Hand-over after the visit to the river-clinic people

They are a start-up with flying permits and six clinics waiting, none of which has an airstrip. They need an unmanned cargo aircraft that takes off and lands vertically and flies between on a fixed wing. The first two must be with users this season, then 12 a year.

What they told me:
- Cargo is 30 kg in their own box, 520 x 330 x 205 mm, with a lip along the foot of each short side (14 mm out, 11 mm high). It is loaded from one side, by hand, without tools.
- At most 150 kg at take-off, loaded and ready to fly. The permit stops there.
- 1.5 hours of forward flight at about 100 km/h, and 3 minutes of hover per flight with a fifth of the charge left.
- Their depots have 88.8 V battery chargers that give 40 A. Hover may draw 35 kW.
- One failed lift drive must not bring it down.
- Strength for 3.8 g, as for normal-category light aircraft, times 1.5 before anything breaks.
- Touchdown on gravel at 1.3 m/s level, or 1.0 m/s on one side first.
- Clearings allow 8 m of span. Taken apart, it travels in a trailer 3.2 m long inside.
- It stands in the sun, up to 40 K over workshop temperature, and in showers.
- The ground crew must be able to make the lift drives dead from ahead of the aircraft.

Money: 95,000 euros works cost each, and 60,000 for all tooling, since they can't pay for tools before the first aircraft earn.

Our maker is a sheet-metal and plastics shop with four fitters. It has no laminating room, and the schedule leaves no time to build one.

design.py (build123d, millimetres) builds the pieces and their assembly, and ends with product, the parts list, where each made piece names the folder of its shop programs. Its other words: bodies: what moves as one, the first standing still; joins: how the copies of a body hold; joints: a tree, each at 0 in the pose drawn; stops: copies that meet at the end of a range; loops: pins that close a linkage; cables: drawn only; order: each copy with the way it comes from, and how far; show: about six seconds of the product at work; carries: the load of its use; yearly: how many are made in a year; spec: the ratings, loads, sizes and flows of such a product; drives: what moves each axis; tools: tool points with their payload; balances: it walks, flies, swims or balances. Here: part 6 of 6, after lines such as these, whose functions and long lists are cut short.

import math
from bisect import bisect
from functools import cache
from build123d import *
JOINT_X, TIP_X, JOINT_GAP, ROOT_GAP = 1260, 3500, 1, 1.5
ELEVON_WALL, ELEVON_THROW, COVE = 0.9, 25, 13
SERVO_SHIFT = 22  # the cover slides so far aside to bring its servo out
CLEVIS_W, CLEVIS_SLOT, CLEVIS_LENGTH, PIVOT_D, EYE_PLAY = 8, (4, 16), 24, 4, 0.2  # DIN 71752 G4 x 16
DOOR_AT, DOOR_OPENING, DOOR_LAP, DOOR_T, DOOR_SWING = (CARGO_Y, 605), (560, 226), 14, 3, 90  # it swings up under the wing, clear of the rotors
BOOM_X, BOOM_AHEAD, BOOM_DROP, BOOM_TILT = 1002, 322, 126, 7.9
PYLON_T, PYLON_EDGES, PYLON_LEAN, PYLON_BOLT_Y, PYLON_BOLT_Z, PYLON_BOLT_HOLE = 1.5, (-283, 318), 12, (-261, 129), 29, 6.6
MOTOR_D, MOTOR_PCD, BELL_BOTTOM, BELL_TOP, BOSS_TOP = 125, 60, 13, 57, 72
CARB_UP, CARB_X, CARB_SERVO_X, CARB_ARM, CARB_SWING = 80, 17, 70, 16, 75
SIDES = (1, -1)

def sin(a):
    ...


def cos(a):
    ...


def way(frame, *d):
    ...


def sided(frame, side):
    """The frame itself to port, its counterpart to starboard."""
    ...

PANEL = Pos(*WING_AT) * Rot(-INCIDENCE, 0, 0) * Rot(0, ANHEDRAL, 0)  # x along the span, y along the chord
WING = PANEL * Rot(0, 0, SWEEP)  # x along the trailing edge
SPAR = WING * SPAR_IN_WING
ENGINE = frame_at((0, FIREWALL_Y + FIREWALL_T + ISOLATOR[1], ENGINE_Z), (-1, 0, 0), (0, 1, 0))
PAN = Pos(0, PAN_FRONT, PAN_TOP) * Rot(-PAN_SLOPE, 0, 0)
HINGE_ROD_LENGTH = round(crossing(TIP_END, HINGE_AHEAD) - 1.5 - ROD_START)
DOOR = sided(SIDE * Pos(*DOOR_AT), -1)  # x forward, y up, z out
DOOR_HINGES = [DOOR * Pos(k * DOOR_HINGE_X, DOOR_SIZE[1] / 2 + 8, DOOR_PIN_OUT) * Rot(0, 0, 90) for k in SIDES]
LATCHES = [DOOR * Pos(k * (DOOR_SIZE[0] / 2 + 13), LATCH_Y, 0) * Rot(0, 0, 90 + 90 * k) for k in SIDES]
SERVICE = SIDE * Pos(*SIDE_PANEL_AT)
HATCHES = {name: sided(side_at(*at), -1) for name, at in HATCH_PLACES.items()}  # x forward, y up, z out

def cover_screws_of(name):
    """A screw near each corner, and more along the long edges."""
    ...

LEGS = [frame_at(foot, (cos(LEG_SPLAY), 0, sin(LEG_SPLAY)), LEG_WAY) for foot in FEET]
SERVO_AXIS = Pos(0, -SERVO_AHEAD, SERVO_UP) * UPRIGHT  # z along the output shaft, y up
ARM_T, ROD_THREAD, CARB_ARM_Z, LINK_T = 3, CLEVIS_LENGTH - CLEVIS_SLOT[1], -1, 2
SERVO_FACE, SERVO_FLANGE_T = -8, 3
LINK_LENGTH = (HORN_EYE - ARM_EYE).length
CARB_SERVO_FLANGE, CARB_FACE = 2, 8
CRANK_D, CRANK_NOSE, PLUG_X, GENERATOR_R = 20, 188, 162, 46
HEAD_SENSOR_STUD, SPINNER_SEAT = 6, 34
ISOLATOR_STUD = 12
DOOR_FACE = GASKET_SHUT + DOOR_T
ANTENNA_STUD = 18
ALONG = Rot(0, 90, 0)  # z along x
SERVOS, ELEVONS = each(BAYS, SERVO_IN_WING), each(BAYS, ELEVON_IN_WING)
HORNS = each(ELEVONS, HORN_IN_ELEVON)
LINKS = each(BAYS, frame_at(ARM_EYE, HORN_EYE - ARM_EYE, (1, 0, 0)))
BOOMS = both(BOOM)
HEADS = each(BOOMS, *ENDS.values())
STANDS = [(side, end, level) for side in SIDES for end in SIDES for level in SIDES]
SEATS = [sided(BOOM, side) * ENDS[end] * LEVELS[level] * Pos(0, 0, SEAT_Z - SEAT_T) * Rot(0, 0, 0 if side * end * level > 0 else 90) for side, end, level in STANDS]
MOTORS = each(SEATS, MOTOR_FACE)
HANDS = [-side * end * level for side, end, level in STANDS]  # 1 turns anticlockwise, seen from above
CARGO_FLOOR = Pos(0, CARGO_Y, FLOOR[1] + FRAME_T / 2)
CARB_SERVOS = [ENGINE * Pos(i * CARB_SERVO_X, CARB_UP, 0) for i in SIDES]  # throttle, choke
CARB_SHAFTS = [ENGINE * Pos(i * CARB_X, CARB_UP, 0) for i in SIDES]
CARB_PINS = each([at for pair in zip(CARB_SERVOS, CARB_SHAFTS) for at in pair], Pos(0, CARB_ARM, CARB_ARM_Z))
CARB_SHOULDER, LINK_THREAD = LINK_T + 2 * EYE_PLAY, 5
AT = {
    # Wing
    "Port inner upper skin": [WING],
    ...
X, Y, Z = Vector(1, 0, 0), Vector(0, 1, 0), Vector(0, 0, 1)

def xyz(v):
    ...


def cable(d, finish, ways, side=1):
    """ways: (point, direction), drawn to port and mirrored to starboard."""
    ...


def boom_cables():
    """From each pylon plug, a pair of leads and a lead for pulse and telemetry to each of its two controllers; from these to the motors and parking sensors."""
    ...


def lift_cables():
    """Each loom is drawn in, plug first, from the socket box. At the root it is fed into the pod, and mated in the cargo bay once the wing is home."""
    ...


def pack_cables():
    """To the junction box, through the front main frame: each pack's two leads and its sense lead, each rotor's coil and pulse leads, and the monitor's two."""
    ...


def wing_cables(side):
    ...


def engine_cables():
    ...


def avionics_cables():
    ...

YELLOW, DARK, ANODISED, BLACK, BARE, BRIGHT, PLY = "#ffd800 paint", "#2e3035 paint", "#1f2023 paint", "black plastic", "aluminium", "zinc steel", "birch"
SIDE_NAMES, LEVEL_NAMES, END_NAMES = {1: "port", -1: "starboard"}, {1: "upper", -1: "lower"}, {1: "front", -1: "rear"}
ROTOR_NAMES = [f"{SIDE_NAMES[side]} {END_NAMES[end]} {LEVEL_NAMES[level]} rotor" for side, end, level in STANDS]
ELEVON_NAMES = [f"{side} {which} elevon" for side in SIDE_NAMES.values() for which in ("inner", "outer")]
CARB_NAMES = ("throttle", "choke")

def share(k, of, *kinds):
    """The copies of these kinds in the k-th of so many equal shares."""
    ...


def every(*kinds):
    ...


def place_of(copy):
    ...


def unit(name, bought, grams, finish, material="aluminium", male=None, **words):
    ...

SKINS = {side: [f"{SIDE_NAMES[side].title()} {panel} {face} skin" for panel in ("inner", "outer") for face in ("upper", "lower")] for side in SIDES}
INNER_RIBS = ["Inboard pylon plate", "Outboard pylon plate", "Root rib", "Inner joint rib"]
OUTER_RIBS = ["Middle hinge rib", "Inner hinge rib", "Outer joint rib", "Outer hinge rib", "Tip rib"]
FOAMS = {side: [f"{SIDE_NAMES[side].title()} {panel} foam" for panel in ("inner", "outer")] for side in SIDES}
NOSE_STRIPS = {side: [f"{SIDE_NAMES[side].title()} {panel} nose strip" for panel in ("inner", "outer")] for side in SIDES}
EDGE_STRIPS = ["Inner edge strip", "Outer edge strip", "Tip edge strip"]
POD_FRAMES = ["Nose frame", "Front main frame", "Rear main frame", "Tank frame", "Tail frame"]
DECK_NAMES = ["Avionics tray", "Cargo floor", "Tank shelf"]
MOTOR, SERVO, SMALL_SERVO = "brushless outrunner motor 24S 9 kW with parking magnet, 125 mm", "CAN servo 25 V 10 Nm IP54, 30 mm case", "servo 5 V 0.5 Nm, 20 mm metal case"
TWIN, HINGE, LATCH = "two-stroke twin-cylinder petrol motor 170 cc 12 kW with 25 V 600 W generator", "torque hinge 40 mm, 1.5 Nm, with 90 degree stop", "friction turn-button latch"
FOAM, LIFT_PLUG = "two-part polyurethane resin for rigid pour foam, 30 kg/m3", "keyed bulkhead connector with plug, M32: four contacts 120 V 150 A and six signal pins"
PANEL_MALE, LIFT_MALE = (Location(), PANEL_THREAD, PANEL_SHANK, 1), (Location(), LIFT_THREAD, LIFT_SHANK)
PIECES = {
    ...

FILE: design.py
    **unit("Port pod foam", FOAM, 160, "ivory foam", "rigid polyurethane resin"), **unit("Starboard pod foam", FOAM, 74, "ivory foam", "rigid polyurethane resin"),
    **unit("Boom rivet", "aluminium blind rivet ISO 15977 3.2 x 6", 0.2, DARK, set=True),
    **unit("Motor stator", MOTOR, 780, ANODISED), **unit("Motor bell", MOTOR, 520, ANODISED),
    **unit("Anticlockwise rotor", "carbon propeller 950 x 320, anticlockwise", 210, BLACK, "carbon fibre"),
    **unit("Clockwise rotor", "carbon propeller 950 x 320, clockwise", 210, BLACK, "carbon fibre"),
    **unit("Lift pack", "cased lithium battery 24S 88.8 V 5 Ah with keyed plug, 125 A fuse, protection, and a sense lead for its cells' volts and its thermistor", 2500, "blue plastic", "ABS"),
    **unit("Motor controller", "potted brushless speed controller 24S 120 A, isolated pulse input and telemetry output, with parking input", 450, ANODISED),
    **unit("Lift contactor", "battery junction box 120 V: eight 150 A contactors with precharge, auxiliary contacts and 25 V coils, a current sensor to each, "
           "two isolated CAN battery monitors 5 V, and a diode-shared 40 A charging input", 1550, BLACK, "PA6"),
    **unit("Lift connector", LIFT_PLUG, 110, BLACK, male=LIFT_MALE), **unit("Pylon connector", LIFT_PLUG + ", side entry", 130, BLACK, male=LIFT_MALE),
    **unit("Lock ring", "connector lock nut M32 x 1.5", 5, BARE),
    **unit("Parking sensor", "Hall sensor 5 V, 8 mm barrel", 8, "stainless steel", "stainless steel"),
    **unit("Grommet", "rubber grommet 35 x 39", 4, "black rubber", "rubber EPDM"),
    **unit("Lift grommet", "rubber grommet 58 x 62", 6, "black rubber", "rubber EPDM"), **unit("Hole plug", "rubber blanking grommet 18 mm", 1, "#ffd800 plastic", "rubber EPDM"),
    **unit("Fin plug", "rubber blanking plug 12 mm", 1, "black rubber", "rubber EPDM"),
    **unit("Firewall grommet", "split silicone grommet 7 x 22", 3, "black silicone", "silicone"), **unit("Vent grommet", "rubber grommet 6 x 12", 1, "black rubber", "rubber NBR"),
    **unit("Boom grommet", "oval rubber grommet 100 x 46, 1.2 groove", 6, "black rubber", "rubber EPDM"), **unit("Bearer grommet", "oval rubber grommet 100 x 46, 4 groove", 8, "black rubber", "rubber EPDM"),
    **unit("Harness grommet", "sealing grommet 17 x 28", 5, "black rubber", "rubber NBR"), **unit("Conduit grommet", "push-in tube grommet 6 x 16", 2, "black rubber", "rubber NBR"),
    **unit("Servo", SERVO, 290, ANODISED), **unit("Servo arm", SERVO, 14, BARE),
    **unit("Clevis", "clevis DIN 71752 G4 x 16", 7, "zinc steel", "steel"),
    **unit("Link screw", "shoulder screw 4 x 8, M3", 2, "stainless steel", "stainless steel", (Pos(0, 0, -CLEVIS_W), 3, LINK_THREAD)),
    **unit("Carburettor pin", "shoulder screw 4 x 2.4, M3", 1, "stainless steel", "stainless steel", (Pos(0, 0, -CARB_SHOULDER), 3, ARM_T)),
    **unit("Hinge bush", "flanged plain bush 8 x 10 x 5", 1, "white plastic", "PA6"),
    **unit("Engine", TWIN, 3900, BARE), **unit("Crankshaft", TWIN, 700, "steel", "steel"), **unit("Carburettor lever", TWIN, 8, "brass", "brass"),
    **unit("Pusher", "beech pusher propeller 760 x 360", 430, "beech", "beech"),
    **unit("Silencer", "canister silencer for 85 cc", 260, BARE),
    **unit("Isolator", "fail-safe rubber isolator 25 x 20 with interlocked ends, M6 male and female", 34, "black rubber", "steel", (Location(), 6, ISOLATOR_STUD)),
    **unit("Ignition unit", "twin capacitor-discharge ignition 5 V 5 W, shielded, with speed output", 190, BARE),
    **unit("Crank sensor", "Hall ignition pick-up 5 V with bracket", 8, BLACK), **unit("Head sensor", "screw-in thermistor 300 C, M4", 4, "brass", "brass", (Location(), 4, HEAD_SENSOR_STUD)),
    **unit("Spinner", "starter spinner 50 mm, M5 bolt", 70, BARE),
    **unit("Carburettor servo", SMALL_SERVO, 60, ANODISED), **unit("Carburettor servo arm", SMALL_SERVO, 3, BARE),
    **unit("Hinge base", HINGE, 18, BLACK), **unit("Hinge leaf", HINGE, 14, BLACK), **unit("Latch base", LATCH, 8, BLACK), **unit("Latch button", LATCH, 5, BLACK),
    **unit("Cargo box", "foam-cored transport box 30 litres", 1100, "white plastic", "PP"),
    **unit("Lock pin", "ball lock pin 5 x 20", 12, "stainless steel", "stainless steel"),
    **unit("Tank strap", "webbing strap 25 mm with cam buckle, 1.2 m", 60, "black fabric", "fabric"),

    **unit("Tank stopper", "tank stopper 32 mm with clunk filter, roll-over vent valve, and barbed nipples for two 3.2 mm hoses and a 6 mm hose", 40, "black rubber", "rubber NBR"),
    **unit("Fuel probe", "capacitive fuel level sensor 5 V, 200 mm", 15, "stainless steel", "stainless steel"),
    **unit("Fuel valve", "self-sealing fuelling valve M16 with barbed nipple for 6 mm hose", 20, BLACK, male=PANEL_MALE),
    **unit("Stop switch", "latching three-pole stop switch 30 V 3 A, M16", 26, "red plastic", male=PANEL_MALE),
    **unit("Master switch", "key switch 30 V 30 A, M16", 35, BLACK, male=PANEL_MALE), **unit("Ignition switch", "key switch 30 V 3 A, M16", 22, BLACK, male=PANEL_MALE),
    **unit("Harness connector", "keyed eight-pole bulkhead connector with plug 30 V 10 A, M16", 24, BLACK, male=PANEL_MALE),
    **unit("Generator connector", "keyed bulkhead connector with plug, M16: two contacts 30 V 30 A and three signal pins", 28, BLACK, male=PANEL_MALE),
    **unit("Arming plug", "two-pole arming socket with link plug 30 V 5 A, M16", 24, "red plastic", male=PANEL_MALE),
    **unit("Charging socket", "charging socket with cap, M32: 120 V 40 A, and 25 V 8 A for the backup battery", 70, BLACK, male=LIFT_MALE),
    **unit("Backup battery", "cased lithium battery 6S 22.2 V 8 Ah with fuse, protection and thermistor", 1050, "blue plastic", "ABS"),
    **unit("Radio", "data and video radio 900 MHz 25 V 8 W", 150, BARE),
    **unit("Camera", "downward camera 5 V 2 W with bracket", 120, BLACK),
    **unit("Rangefinder", "laser rangefinder 5 V 1 W", 45, BLACK),
    **unit("Pitot", "pitot-static probe with foot and CAN air data sensor 25 V 0.5 W", 85, BARE),
    **unit("Satellite receiver", "dual satellite receiver with compass 5 V 1 W", 32, BLACK, "ABS"),
    **unit("Antenna", "stub antenna 900 MHz, M8 bulkhead", 14, BLACK, male=(Location(), 8, ANTENNA_STUD, 0.75)),
    **unit("Board post", "threaded spacer M3 x 12", 1, BARE), **unit("Board damper", "vibration damper M3 x 12, female both ends", 2, "blue silicone", "steel"),
}


def rotor_copy(k):
    return ("Anticlockwise" if HANDS[k] > 0 else "Clockwise") + f" rotor-{HANDS[:k + 1].count(HANDS[k])}"


def hinge(name, frame, on="airframe", **words):
    return {"name": name, "type": "hinge", "on": on, "moves": name, "at": xyz(frame.position), "axis": [round(c, 7) + 0.0 for c in way(frame, 0, 0, 1)], **words}


def loop(between, frame):
    return {"between": between, **{key: hinge("", frame)[key] for key in ("at", "axis")}}


BODIES, JOINTS, LOOPS, DRIVES = {"airframe": []}, [], [], []
for k, name in enumerate(ROTOR_NAMES):
    BODIES[name] = [*share(k, 8, "Motor bell", "Rotor plate", "Rotor screw"), rotor_copy(k)]
    JOINTS.append(hinge(name, MOTORS[k] * Pos(0, 0, BELL_TOP / 2)))
    DRIVES.append({"joint": name, "by": share(k, 8, "Motor stator", "Motor bell"), "rated": 11, "peak": 19, "speed": 4600 * 6})
for k, name in enumerate(ELEVON_NAMES):
    BODIES[name] = share(k, 4, "Elevon upper skin", "Elevon lower skin", "Elevon foam", "Elevon nose strip", "Elevon edge strip", "Elevon rib", "Horn rib", "Horn", "Horn screw", "Hinge bush")
    BODIES[name + " servo"] = share(k, 4, "Servo arm")
    BODIES[name + " link"] = share(k, 4, "Clevis", "Pushrod", "Jam nut", "Link screw", "Link nut")
    JOINTS += [hinge(name + " servo", SERVOS[k] * SERVO_AXIS * Pos(0, 0, SERVO_FACE - 6), range=[-ELEVON_THROW, ELEVON_THROW]), hinge(name + " link", LINKS[k], name + " servo"), hinge(name, ELEVONS[k] * ALONG)]
    LOOPS.append(loop([name + " link", name], LINKS[k] * Pos(LINK_LENGTH, 0, 0)))
    DRIVES.append({"joint": name + " servo", "by": share(k, 4, "Servo", "Servo arm"), "rated": 6, "peak": 10, "speed": 400})
for k, name in enumerate(CARB_NAMES):
    arm_pin, lever_pin = share(k, 2, "Carburettor pin")
    BODIES[name] = [*share(k, 2, "Carburettor lever"), lever_pin]
    BODIES[name + " servo"] = [*share(k, 2, "Carburettor servo arm"), arm_pin]
    BODIES[name + " link"] = share(k, 2, "Carburettor link")
    JOINTS += [hinge(name + " servo", CARB_SERVOS[k] * Pos(0, 0, CARB_FACE + 4), range=[-CARB_SWING / 2, CARB_SWING / 2]), hinge(name + " link", CARB_PINS[2 * k] * Pos(0, 0, CARB_SHOULDER / 2), name + " servo"),
               hinge(name, CARB_SHAFTS[k] * Pos(0, 0, CARB_FACE + 12))]
    LOOPS.append(loop([name + " link", name], CARB_PINS[2 * k + 1] * Pos(0, 0, CARB_SHOULDER / 2)))
    DRIVES.append({"joint": name + " servo", "by": share(k, 2, "Carburettor servo", "Carburettor servo arm"), "rated": 0.3, "peak": 0.5, "speed": 400})
# The engine is started on the ground, with a hand-held starter on the spinner, while the arming plug is out and the lift motors have no supply
BODIES["pusher"] = every("Crankshaft", "Pusher", "Pusher plate", "Pusher screw", "Spinner", "Spinner screw")
JOINTS.append(hinge("pusher", ENGINE * Pos(0, 0, CRANK_NOSE - 40)))
DRIVES.append({"joint": "pusher", "by": every("Engine", "Crankshaft"), "rated": 15, "peak": 18, "speed": 6500 * 6})
LATCH_NAMES = ("front latch", "rear latch")
for k, name in enumerate(LATCH_NAMES):
    BODIES[name] = share(k, 2, "Latch button")
    JOINTS.append(hinge(name, LATCHES[k] * Pos(0, 0, DOOR_FACE / 2), holds_by=share(k, 2, "Latch base", "Latch button")))
BODIES["cargo door"] = every("Cargo door", "Hinge leaf") + every("Door stiffener")[:2] + share(2, 3, "Door screw", "Door nut")
JOINTS.append(hinge("cargo door", DOOR_HINGES[0] * Rot(-90, 0, 0), range=[0, DOOR_SWING], after={name: 90 for name in LATCH_NAMES}, holds_by=share(0, 2, "Hinge base", "Hinge leaf")))


def joined(how, these, those):
    return [[a, b, how] for a in these for b in those]


def paired(how, these, those):
    return [[a, b, how] for a, b in zip(these, those)]


def wing_joins(k):
    def own(*kinds):
        return share(k, 2, *kinds)

    inner_top, inner_bottom, outer_top, outer_bottom = every(*SKINS[SIDES[k]])
    inner_foam, outer_foam, inner_nose, outer_nose = every(*FOAMS[SIDES[k]], *NOSE_STRIPS[SIDES[k]])
    plates, sides = own("Outboard pylon plate", "Inboard pylon plate"), own("Boom side")
    return [*joined("glue", own("Inner spar", "Inner rear spar") + [inner_top, inner_bottom], own(*INNER_RIBS)), *joined("glue", own("Inner spar"), own("Hardpoint", "Spar collar")),
            *joined("glue", own("Outer spar") + [outer_top, outer_bottom], own(*OUTER_RIBS)), *joined("glue", own("Outer rear spar"), own(*OUTER_RIBS[1:3])),
            *joined("glue", [inner_nose, *own(EDGE_STRIPS[0])], [inner_top, inner_bottom]), *joined("glue", [outer_nose, *own(*EDGE_STRIPS[1:], "Cove web")], [outer_top, outer_bottom]),
            *joined("glue", [inner_foam], [inner_top, inner_bottom] + own("Inner spar", "Inner rear spar", "Socket box", *INNER_RIBS)),
            *joined("glue", [outer_foam], [outer_top, outer_bottom] + own("Outer spar", "Outer rear spar", "Cove web", "Servo frame", *OUTER_RIBS)),
            *paired("glue", own("Dowel"), own("Inner rear spar", "Outer rear spar")), *paired("glue", own("Spar nut"), own("Outer spar")),
            *paired("glue", own("Rod stop"), own("Inner hinge rib")), *joined("glue", own("Servo frame"), [outer_bottom]),
            *joined("glue", own("Socket box"), [inner_bottom]), *joined("snap", own("Hole plug"), [inner_bottom]),
            *paired("glue", own("Pylon edge"), plates[::SIDES[k]]), *paired("snap", own("Grommet"), plates), *joined("snap", own("Lift grommet"), plates[1:]),
            *joined("press", own("Fin nut"), own("Tip rib")), *joined("glue", own("Fin core", "Fin rim", "Fin foam"), own("Fin skin A", "Fin skin B")),
            *joined("glue", own("Boom roof", "Boom floor", "Pylon sleeve", "Boom spacer"), sides), *joined("press", own("Controller nut"), own("Boom floor")), *joined("snap", own("Boom grommet"), own("Boom roof")),
            *(join for j, side in enumerate(sides) for join in joined("stake", share(2 * k + j, 4, "Boom rivet"), [side])),
            *paired("glue", own("Parking sensor"), [cap for cap in own("Nose cap", "Tail cap") for _ in SIDES])]


def elevon_joins(k):
    skins, ribs = share(k, 4, "Elevon upper skin", "Elevon lower skin"), share(k, 4, "Elevon rib", "Horn rib", "Elevon foam", "Elevon nose strip", "Elevon edge strip")
    return [*joined("glue", skins, ribs), *paired("glue", share(k, 4, "Hinge bush"), ribs)]


def on_hatch(name, kind):
    first = len(cover_screws_of("avionics"))
    return every(kind)[:first] if name == "avionics" else every(kind)[first:]


SHELLS = every("Port shell", "Starboard shell")
JOINS = [*wing_joins(0), *wing_joins(1), *(join for k in range(4) for join in elevon_joins(k)),
         *joined("glue", SHELLS, every(*POD_FRAMES, "Firewall", "Top panel", "Spine", "Keel", "Bow")), [*SHELLS, "glue"],
         *joined("glue", every("Engine strut", "Fuel conduit"), every(*POD_FRAMES[3:])), ["Fuel conduit-1", "Firewall-1", "glue"], ["Conduit grommet-1", "Fuel conduit-1", "press"],
         *joined("glue", every("Spine", "Keel"), every(*POD_FRAMES[1:])), *paired("snap", every("Lock pin"), every("Cargo rail")),
         *joined("rests", every("Cargo box"), every("Cargo rail")), *joined("press", every("Stay nut"), every("Hood stay")),
         *paired("glue", every("Front yoke", "Rear yoke", "Longeron plug"), every("Front main frame", "Tail frame", "Lower longeron")), *joined("glue", every("Wing bearer"), every("Front yoke")),
         *joined("glue", every("Upper longeron"), every(*POD_FRAMES)), *joined("glue", every("Lower longeron", "Wing bearer"), every(*POD_FRAMES[1:3])),
         *(join for k, deck in enumerate(DECK_NAMES) for join in joined("glue", every(deck), every(*POD_FRAMES[k:k + 2]))),
         *(join for k in (0, 1) for join in joined("glue", share(k, 2, "Bearer stiffener"), share(k, 2, "Wing bearer"))),
         *joined("glue", every("Centre joiner"), every("Wing bearer")), *joined("glue", every("Battery rack"), SHELLS + every(*POD_FRAMES[:2])),
         *paired("glue", every("Door stiffener"), ["Cargo door-1", "Cargo door-1", "Door doubler-1"]), *paired("glue", every("Port pod foam", "Starboard pod foam"), SHELLS),
         *joined("glue", SHELLS[:1], share(0, 2, "Pan lug") + every("Service box")), *joined("glue", SHELLS[1:], share(1, 2, "Pan lug") + every("Door doubler", "Door gasket", "Camera dome", "Avionics ring", "Tail ring")),
         *paired("glue", every("Avionics gasket", "Tail gasket"), every("Avionics hatch", "Tail hatch")), *(join for name in HATCHES for join in joined("press", on_hatch(name, "Ring nut"), every(name.title() + " ring"))),
         *paired("weld", every("Shoe socket"), every("Shoe sleeve")), *(join for k in (0, 1) for join in joined("glue", share(k, 2, "Toe"), share(k, 2, "Skid"))), ["Fin plug-1", "Fin core-1", "press"],
         ["Satellite receiver-1", "Top panel-1", "glue"], ["Hatch gasket-1", "Tank hatch-1", "glue"], *joined("press", every("Panel insert"), every("Service box")),
         *joined("press", ["Tank stopper-1"], every("Fuel tank", "Fuel probe")),  # a screw through the stopper swells it in the neck
         *joined("snap", every("Firewall grommet"), every("Firewall")), ["Vent grommet-1", "Port shell-1", "snap"],
         *paired("snap", every("Bearer grommet", "Harness grommet"), every("Wing bearer", *POD_FRAMES[2:4])),
         *joined("tie", every("Tank strap"), every("Fuel tank", "Tank shelf")),  # the straps are drawn tight by their cam buckles
         *joined("glue", every("Front arch"), every("Front leg fairing") + share(0, 2, "Port knee fairing", "Starboard knee fairing")),
         *joined("glue", every("Rear arch"), every("Rear leg fairing") + share(1, 2, "Port knee fairing", "Starboard knee fairing"))]


def put(copies, way_in=None, travel=0, **words):
    return {"put": copies, **({"from": [round(c, 6) + 0.0 for c in Vector(way_in).normalized()], "travel": round(travel)} if way_in is not None else {}), **words}


def one_by_one(copies, way_in, travel):
    return [put([copy], way_in, travel) for copy in copies]


def driven(copies, travel, way_in=Z):
    """Each comes along an axis of its own; those that come the same way share a step."""
    steps = {}
    for copy in copies:
        steps.setdefault(tuple(round(c, 4) for c in way(place_of(copy), *way_in)), []).append(copy)
    return [put(group, way(place_of(group[0]), *way_in), travel) for group in steps.values()]


def fitted(copies, nuts="Panel nut", travel=24):
    """Each goes through its panel, and gets the nut that stands nearest."""
    backing = [min(every(nuts), key=lambda nut: (place_of(nut).position - place_of(copy).position).length) for copy in copies]
    return [*driven(copies, travel), *driven(backing, travel)]


def poured(*copies):
    return put(list(copies), in_place="poured")


def built(name, *steps):
    return {"group": name, "steps": list(steps)}


def elevon_steps(k):
    def own(*kinds):
        return share(k, 4, *kinds)

    name, up = ELEVON_NAMES[k], way(ELEVONS[k], *Z)
    return [built(name, put(own("Elevon lower skin")), put(own("Elevon rib", "Horn rib"), up, 40), put(own("Elevon nose strip", "Elevon edge strip"), up, 40), put(own("Elevon upper skin"), up, 40),
                  poured(*own("Elevon foam")), *driven(own("Hinge bush"), 15), put(own("Horn"), way(HORNS[k], *-Z), 20), *driven(own("Horn screw"), 15)),
            built(name + " link", put(own("Pushrod")), *driven(own("Jam nut"), 12, -Z), *driven(own("Clevis"), 12, -X)),
            built(name + " drive", put(own("Servo", "Servo arm")), put([f"@{name} link"], way(LINKS[k], *X), 20), *driven(own("Link screw")[:1], 15), *driven(own("Link nut")[:1], 8)),
            built(name + " cover", put(own("Servo cover")), put([f"@{name} drive"], way(SERVOS[k], *Z), 70), *driven(own("Servo screw"), 15))]


def wing_steps(k):
    def own(*kinds):
        return share(k, 2, *kinds)

    def towards(frame, v):
        return way(sided(frame, side), side * v.X, v.Y, v.Z)

    side, name = SIDES[k], SIDE_NAMES[SIDES[k]]
    out, up = towards(WING, X), towards(WING, Z)
    inner_top, inner_bottom, outer_top, outer_bottom = every(*SKINS[side])
    inner_foam, outer_foam, inner_nose, outer_nose = every(*FOAMS[side], *NOSE_STRIPS[side])
    elevons, dowels = ELEVON_NAMES[2 * k:2 * k + 2], own("Dowel")
    on_fin = [every("Fin screw")[:3], every("Fin plug")] if side > 0 else [every("Fin screw")[3:], every("Pitot"), every("Pitot screw")]
    steps = [*elevon_steps(2 * k), *elevon_steps(2 * k + 1)]
    for j, plate in enumerate(("Outboard pylon plate", "Inboard pylon plate")):
        steps.append(built(f"{name} {plate.lower()}", put(own(plate)), put(share(2 * k + j, 4, "Hardpoint"), towards(PANEL, X) * -SIDES[j], 12), *driven(share(2 * k + j, 4, "Hardpoint screw"), 10),
                           *driven(share(2 * k + j, 4, "Grommet") + own("Lift grommet") * j, 8)))
    hanger_way = towards(PANEL, Vector(0, sin(PYLON_LEAN + BOOM_TILT), -cos(PYLON_LEAN + BOOM_TILT)))
    steps += [built(name + " joint plate", put(own("Joint plate")), *fitted([f"Harness connector-{3 + k}"])),
              built(name + " socket plate", put(own("Socket plate")), *fitted(own("Pylon connector"), "Lock ring", 60)),
              built(name + " inner wing", put(own("Inner spar")), put([f"@{name} inboard pylon plate"], out, 450), put([f"@{name} outboard pylon plate"], out, 350), put(own("Inner joint rib"), out, 50),
                    *one_by_one(own("Spar collar", "Root rib"), -out, 450), put(own("Inner rear spar"), out, 1150), put(dowels[:1], -out, 140),
                    put([inner_bottom], path=[xyz(-up * 15), xyz(hanger_way * 260)]), put(own("Socket box"), up, 120), put([inner_nose, *own(EDGE_STRIPS[0])], up, 90), put([inner_top], up, 90), poured(inner_foam),
                    put([f"@{name} socket plate"], -up, 70), *driven(own("Socket screw"), 15), put([f"@{name} joint plate"], towards(PANEL, X), 24), *driven(own("Joint plate screw"), 12),
                    *(put([edge], way(BOOMS[k], *X) * i, 20) for edge, i in zip(own("Pylon edge"), SIDES))),
              built(name + " tip rib", put(own("Tip rib")), *driven(own("Fin nut"), 6)),
              built(name + " outer lower skin", put([outer_bottom]), *driven(own("Servo frame"), 60)),
              built(name + " fin", put(own("Fin skin B")), *driven(own("Fin core", "Fin rim"), 15), *driven(own("Fin skin A"), 15), poured(*own("Fin foam"))),
              built(name + " outer wing", put(own("Outer spar")), put(own("Spar nut"), -out, 140), put(own("Outer joint rib"), -out, 300), *one_by_one(own("Inner hinge rib", "Middle hinge rib", "Outer hinge rib"), out, 1800),
                    put(own("Rod stop"), -out, 10), put([f"@{name} tip rib"], out, 60), put(own("Outer rear spar"), -out, 600), put(dowels[1:], -out, 120),
                    put([f"@{name} outer lower skin"], -up, 90), put(own("Cove web"), up, 60), put([outer_nose, *own(*EDGE_STRIPS[1:])], up, 90), put([outer_top], up, 90), poured(outer_foam),
                    *(put([f"@{ELEVON_NAMES[j]} cover"], path=[xyz(way(SERVOS[j], *X) * SERVO_SHIFT), xyz(way(SERVOS[j], *Z) * -60)]) for j in (2 * k, 2 * k + 1)), *driven(own("Cover screw"), 15),
                    *(put(["@" + elevon], towards(WING, Y), 220) for elevon in elevons), put(own("Hinge rod"), out, HINGE_ROD_LENGTH + 20),
                    *driven(own("Link screw")[1::2], 15), *driven(own("Link nut")[1::2], 8), put([f"@{name} fin"], towards(PANEL, X), 30),
                    *(step for copies in on_fin for step in driven(copies, 28)))]
    return steps


def boom_steps(k):
    def own(*kinds):
        return share(k, 2, *kinds)

    name = SIDE_NAMES[SIDES[k]] + " boom"
    steps = [built(ROTOR_NAMES[j] + " motor", put(share(j, 8, "Motor seat")), *driven(share(j, 8, "Motor stator"), 20), *driven(share(j, 8, "Motor screw"), 18)) for j in range(4 * k, 4 * k + 4)]
    for step, j in zip(steps, range(4 * k, 4 * k + 4)):
        step["steps"][1]["put"] += share(j, 8, "Motor bell")
    ends = []
    for h, (end, cap) in enumerate((("front", "Nose cap"), ("rear", "Tail cap")), 2 * k):
        outward = way(HEADS[h], *-Y)
        steps.append(built(f"{name} {end} cap", put(own(cap)), *driven(share(h, 4, "Parking sensor"), 45)))
        ends += [*driven(share(h, 4, "Cheek"), 15), *driven(share(h, 4, "Cheek screw"), 14),
                 *(put([f"@{ROTOR_NAMES[j]} motor"], way(SEATS[j], *Z), 40) for j in (2 * h, 2 * h + 1)), *driven(share(h, 4, "Seat screw"), 12),
                 put([f"@{name} {end} cap"], outward, 40), *driven(share(h, 4, "Cap screw"), 12)]
    across, (near, far) = way(BOOMS[k], *X), own("Boom side")
    return [*steps, built(name + " floor", put(own("Boom floor")), *driven(own("Controller nut"), 6)), built(name + " roof", put(own("Boom roof")), *driven(own("Boom grommet"), 8)),
            built(name, put([far]), put([f"@{name} floor", f"@{name} roof", *own("Pylon sleeve", "Boom spacer")], across, 20), put([near], across, 20), *driven(own("Boom rivet"), 10),
                  *ends, *driven(own("Motor controller"), 50), *driven(own("Unit screw"), 10))]


def pod_steps():
    case_screws, prongs = [share(k, 3, "Case screw") for k in range(3)], [way(sided(SPAR, side), side, 0, 0) for side in SIDES]
    return [*(built(SIDE_NAMES[side] + " bearer", put([f"Wing bearer-{k + 1}"]), *driven(share(k, 2, "Bearer grommet"), 10), put(share(k, 2, "Bearer stiffener"), X * side, 20)) for k, side in enumerate(SIDES)),
            built("centre section", put(["Centre joiner-1"]), *(put([f"@{SIDE_NAMES[side]} bearer"], prong, 300) for side, prong in zip(SIDES, prongs))),
            built("avionics", put(["Avionics tray-1"]), put(every("Backup battery", "Radio"), Z, 20), *driven(case_screws[0] + case_screws[1], 14), put(every("Board post", "Board damper"), Z, 15),
                  *driven(every("Post screw"), 12), put(every("Power board", "Autopilot board"), Z, 15), *driven(every("Board screw"), 8)),
            built("nose frame", put(["Nose frame-1"]), put(["Camera-1"], -Y, 20), *driven(case_screws[2], 14)),
            built("contactor box", put(["Lift contactor-1"]), *driven(every("Lift connector"), 20)),
            built("front main frame", put(["Front main frame-1"]), put(["Front yoke-1"], -Y, 10), put(share(0, 2, "Leg block"), -Z, 40), *driven(share(0, 2, "Block screw"), 28), *fitted(every("Harness connector")[:2]),
                  put(["@contactor box"], Y, 20), *driven(every("Contactor screw"), 18)),
            built("tail frame", put(["Tail frame-1"]), put(["Rear yoke-1"], -Y, 10), put(share(1, 2, "Leg block"), -Z, 40), *driven(share(1, 2, "Block screw"), 28)),
            built("cargo floor", put(["Cargo floor-1"]), *one_by_one(every("Cargo rail"), Z, 20), *driven(every("Rail screw"), 38), *driven(every("Rail nut"), 12)),
            built("tank hatch", put(["Tank hatch-1"]), put(["Hatch gasket-1"], Y, 10)),
            built("rear main frame", put(["Rear main frame-1"]), put(["@tank hatch"], -Y, 20), *driven(every("Hatch screw"), 12)),
            built("firewall", put(["Firewall-1"]), *driven(every("Firewall grommet"), 8), *fitted(["Generator connector-1", "Harness connector-5"]), put(every("Isolator"), Y, 16), *driven(every("Isolator nut"), 12)),
            built("hood stay", put(["Hood stay-1"]), *driven(every("Stay nut"), 6)),
            *(built(name + " ring", put(every(name.title() + " ring")), *driven(on_hatch(name, "Ring nut"), 6)) for name in HATCHES),
            built("avionics hatch", put(["Avionics hatch-1"]), *driven(["Avionics gasket-1"], 10, -Z)),
            built("tail hatch", put(["Tail hatch-1"]), *driven(["Tail gasket-1", "Ignition unit-1"], 10, -Z), *driven(every("Ignition screw"), 10), *fitted(["Ignition switch-1"])),
            built("door", put(["Cargo door-1"]), *driven(every("Door stiffener")[:2], 20, -Z)),
            built("tank", put(["Tank shelf-1"]), put(["Fuel tank-1"], Z, 20), put(["Tank stopper-1"], Z, 14), put(["Fuel probe-1"], Z, 210), put(every("Tank strap"), in_place="tied")),
            built("service box", put(["Service box-1"]), *driven(every("Panel insert"), 10), *fitted(["Charging socket-1"], "Lock ring")),
            built("port shell", put(["Port shell-1"]), put(["@service box"], way(SERVICE, *-Z), 40), *driven(["Vent grommet-1"], 8), *driven(share(0, 2, "Pan lug"), 20, -Z), put(["Bow-1"], -X, 20),
                  poured("Port pod foam-1")),
            built("starboard shell", put(["Starboard shell-1"]), *driven(share(1, 2, "Pan lug"), 20, -Z), *fitted(every("Master switch", "Stop switch", "Arming plug", "Fuel valve"), travel=40),
                  *(put([f"@{name} ring"], way(frame, *-Z), 15) for name, frame in HATCHES.items()), *driven(every("Door gasket", "Camera dome"), 15),
                  poured("Starboard pod foam-1"), *driven(["Door doubler-1"], 10, -Z), *driven(every("Door stiffener")[2:], 20, -Z),
                  put(["@door"], way(DOOR, *Z), 30), *(put(share(k, 2, *kinds), way(DOOR, *Z), 15) for kinds in (("Hinge base", "Hinge leaf"), ("Latch base", "Latch button")) for k in (0, 1)),
                  *driven(every("Door screw"), 14), *driven(every("Door nut"), 10)),
            built("top panel", put(["Top panel-1"]), put(["Antenna-1"], Z, 22), *driven(["Antenna nut-1"], 10), put(["Satellite receiver-1"], -Z, 20)),
            built("belly pan", put(["Belly pan-1"]), *driven(["Rangefinder-1"], 20, -Z), *driven(every("Rangefinder screw"), 10)),
            put(["@front main frame"]), put(["@centre section", "@cargo floor"], Y, 20), put(["@rear main frame"], Y, 20), put(every("Lower longeron"), Y, 760), put(every("Longeron plug"), Y, 15),
            put(["@tank"], Y, 20), put(["Tank frame-1"], Y, 20),
            put(["@avionics", "Battery rack-1"], -Y, 20), put(["@nose frame"], -Y, 20), put(every("Upper longeron"), Y, 2050), put(["@tail frame"], Y, 240), put(every("Engine strut"), Y, 400),
            put(every("Tube end"), Y, 40), *driven(every("Tube bolt"), 28), *driven(every("Tube nut"), 12), put(["@firewall"], Y, 40), *driven(every("Firewall screw"), 20), put(["Fuel conduit-1"], Y, 400),
            *driven(every("Harness grommet", "Conduit grommet"), 12), put(["Spine-1"], Z, 60), put(["Keel-1"], -Z, 60),
            put(["Cargo box-1"], -X, 420), *driven(every("Lock pin"), 30), put(["@port shell"], X, 420), put(["@starboard shell"], -X, 420), put(["@top panel"], Z, 70),
            *driven(["Side panel-1"], 15), *driven(every("Panel screw"), 15), *(put([f"@{name} hatch"], way(frame, *Z), 45) for name, frame in HATCHES.items()), *driven(every("Ring screw"), 12),
            put(every("Lift pack"), -Z, 160), *driven(every("Rack screw"), 14), put(["@belly pan"], way(PAN, *-Z), 50), *driven(every("Pan screw"), 15)]


def gear_steps():
    steps = []
    for k, name in enumerate(("Front", "Rear")):
        steps.append(built(name.lower() + " arch", put(every(name + " arch")), *driven(every(name + " leg fairing"), 560, -Z), put(share(k, 2, "Port knee fairing", "Starboard knee fairing"), Y, 40)))
    steps += [put(every("Front saddle", "Rear saddle"), -Z, 95), *driven(every("Front saddle screw", "Rear saddle screw"), 115), put(["@front arch", "@rear arch"], -Z, 40),
              *driven(every("Arch bolt"), 60), *driven(every("Arch nut"), 16)]
    for k, side in enumerate(SIDES):
        name = SIDE_NAMES[side] + " skid"
        shoes = {j: f"{name} {end} shoe" for j, end in enumerate(END_NAMES.values(), 2 * k)}
        steps += [*(built(shoe, put(share(j, 4, "Shoe sleeve")), *driven(share(j, 4, "Shoe socket"), 20)) for j, shoe in shoes.items()),
                  built(name, put(share(k, 2, "Skid")), *(put(["@" + shoe], way(AT["Shoe sleeve"][j], *-Z), 100) for j, shoe in shoes.items()), *driven(share(k, 2, "Toe"), 25, -Y)),
                  put(["@" + name], way(sided(LEGS[0], side), *-Z), 70)]
    return [*steps, *driven(every("Shoe bolt"), 60), *driven(every("Shoe nut"), 12)]


ORDER = [*pod_steps(), *gear_steps(),
         put(every("Engine", "Crankshaft", "Carburettor lever"), Y, 30), put(every("Engine spacer"), Y, 10), *driven(every("Servo bracket"), 60, X), *driven(every("Engine screw"), 28),
         put(["Crank sensor-1"], -Z, 20), *driven(every("Sensor screw", "Head sensor"), 12), put(every("Silencer"), -Z, 20), put(every("Heat shield"), -Z, 70), *driven(every("Silencer screw"), 65),
         *(put(share(k, 2, "Carburettor servo", "Carburettor servo arm"), Z, 40) for k in (0, 1)), *driven(every("Carburettor servo screw"), 8),
         put(every("Carburettor link"), Z, 30), *driven(every("Carburettor pin"), 8), put(["@hood stay"], Z, 30), *driven(every("Stay screw"), 10),
         put(["Cooling hood-1"], Z, 130), *driven(every("Hood screw"), 10),
         *(step for k, side in enumerate(SIDES) for step in (
             *wing_steps(k), put([f"@{SIDE_NAMES[side]} inner wing"], way(sided(SPAR, side), side, 0, 0), 260), put([f"@{SIDE_NAMES[side]} outer wing"], way(sided(SPAR, side), side, 0, 0), 290),
             *driven(share(k, 2, "Spar screw"), 30), *driven(share(k, 2, "Hole plug"), 8), *boom_steps(k), put([f"@{SIDE_NAMES[side]} boom"], way(BOOMS[k], *-Z), 170),
             *driven(share(k, 2, "Pylon washer"), 8), *driven(share(k, 2, "Pylon bolt"), 115), *driven(share(k, 2, "Pylon nut"), 18))),
         put(["Pusher-1"], Y, 40), put(["Pusher plate-1"], Y, 12), *driven(every("Pusher screw"), 50), put(["Spinner-1"], Y, 20), *driven(every("Spinner screw"), 70),
         *(put([rotor_copy(k)], way(MOTORS[k], *Z), 22) for k in range(8)), *driven(every("Rotor plate"), 10), *driven(every("Rotor screw"), 34)]


def spinning(turns):
    return {name: 360 * turns * hand * level for name, hand, (_, _, level) in zip(ROTOR_NAMES, HANDS, STANDS)}


def steering(port, starboard):
    return {name + " servo": angle for name, angle in zip(ELEVON_NAMES, (port, port, starboard, starboard))}


product = {
    "name": "FW150 VTOL fixed-wing cargo drone",
    "yearly": 12,
    "balances": True,  # it flies
    "pieces": PIECES,
    "bodies": BODIES,
    "joins": JOINS,
    "joints": JOINTS,
    "loops": LOOPS,
    "drives": DRIVES,
    "stops": [{"joint": "cargo door", "at": DOOR_SWING, "between": ["Hinge leaf-1", "Hinge base-1"]}],
    "tools": [{"on": "Cargo floor-1", "at": xyz(CARGO_FLOOR.position), "payload_kg": 30}],
    "carries": [{"on": ["Cargo floor-1"], "newtons": 300}],
    # Rails
    #   lift, 88.8 V: eight separate feeds, each one pack, its 125 A fuse, a 150 A contactor, 150 A plug contacts, 10 mm2 leads, one controller and one motor.
    #     6 mm leads run from the packs to the junction box, 17 mm looms (two feeds, their pulse and telemetry lines) on to the pylon plugs, 6 mm leads to the controllers and 5 mm leads to the motors.
    #     The packs are charged on the ground in about an hour, at 40 A, by the 9 mm lead to the pack side of the open contactors.
    #   bus, 25 V, 20 A at peak: the generator, or the 22.2 V backup battery through the master switch; each has a 30 A fuse and a diode, and the battery is floated through 24 ohm
    #   reserve, 25 V 1.3 A: from the generator and from the battery, each by a 3 A fuse and a diode of its own, so that it outlives a short on the bus
    #   5 V: five fused 2 A converters, short-circuit proof: autopilot A (from the bus), autopilot B (from the reserve), ignition (1 A), throttle and choke (1.5 A each at stall)
    # Loads and inputs
    #   contactor coils: bus and reserve each pass a slow 2 A fuse, a pole of the arming plug and a pole of the stop switch, on plugs and 4 mm leads of their own. Each coil draws 0.125 A
    #     from both by two diodes, and has its own fast 0.5 A fuse, latched plug and 3 mm lead: a shorted coil or a loose plug stops one rotor, and a short on either rail stops none
    #   battery monitors, in the junction box: each pack's cell volts and temperature by its 3 mm sense lead, each feed's current and contactor state, and each controller's telemetry.
    #     One has the upper rotors and reports on CAN A, the other the lower rotors on CAN B, each by a 3 mm lead. The autopilot sends them down by radio, and lands when any pack is at 20%
    #   motor controllers: a pulse line each with its own ground and plug, by 3 mm leads to the junction box, the looms and 2.5 mm leads; parking sensors: 2.5 mm leads to the controllers
    #   elevon servos: bus, a 7.5 A fuse each (4 A at peak); CAN A to the inner pair and CAN B to the outer pair, by the 7 mm and 4 mm cables; each lead has a plug behind its cover
    #   throttle and choke servos: 5 V and a pulse line from the autopilot, by 4 mm leads; they part at the firewall's two connectors, like the generator's and the engine's sensors' leads
    #   ignition: 5 V through the stop switch's third pole, the ignition switch at the tail and a transistor that the autopilot must hold on; its 4 mm lead brings the engine's speed back.
    #     A 3 mm lead comes from the crank sensor, and a 6 mm lead goes to each spark plug
    #   arming plug: while it is out, no contactor can close; the engine, the elevons and the autopilot still work
    #   stop switch: drops all eight contactors and the ignition
    #   radio (bus, 1 A fuse), satellite receiver and rangefinder: serial ports of the autopilot; the camera and the antenna plug into the radio
    #   pitot: on the starboard outer servo's feed and CAN B, by a 4 mm lead; fuel probe, head sensor and the generator's and battery's volts: analogue inputs; each sensor's 5 V has a resetting fuse
    #   yellow NBR hoses, each wired on a barbed nipple: feed and vent 6 x 3.2, filler 10 x 6; the carburettor lies over the tank and draws its petrol by its own pump, so that none runs out of a broken hose
    "cables": [*(cable(*c, side) for side in SIDES for c in (*boom_cables(), *lift_cables(), *wing_cables(side))), *(cable(*c) for c in (*engine_cables(), *pack_cables(), *avionics_cables()))],
    "order": ORDER,
    "show": [{"move": {name: 90 for name in LATCH_NAMES}, "seconds": 0.4}, {"move": {"cargo door": DOOR_SWING}, "seconds": 0.7}, {"move": {"cargo door": 0}, "seconds": 0.7},
             {"move": {name: 0 for name in LATCH_NAMES}, "seconds": 0.4},
             {"move": {**spinning(3), "choke servo": CARB_SWING / 2, "throttle servo": -CARB_SWING / 2}, "seconds": 1.5, "steady": True},
             {"move": {**spinning(6), "pusher": -1080, **steering(ELEVON_THROW, ELEVON_THROW), "choke servo": -CARB_SWING / 2, "throttle servo": CARB_SWING / 2}, "seconds": 1.2, "steady": True},
             {"move": {**spinning(8), "pusher": -2160, **steering(-ELEVON_THROW, ELEVON_THROW)}, "seconds": 1.1, "steady": True},
             {"move": {"pusher": -3240, **steering(0, 0), "throttle servo": 0, "choke servo": 0}, "seconds": 1, "steady": True}],
    # Take-off mass is 150 kg at most, with 30 kg of cargo and a full tank.
    "spec": {"grams": 106000,
             "size": [2 * TIP_X, None, None], "volts": 88.8, "watts": 35000,
             "loads": [{"on": "Motor seat-1", "newtons": 420, "way": [0, 0, 1]}, {"on": "Firewall-1", "newtons": 450, "way": [0, -1, 0]}]},  # a rotor's and the pusher's full thrust
}
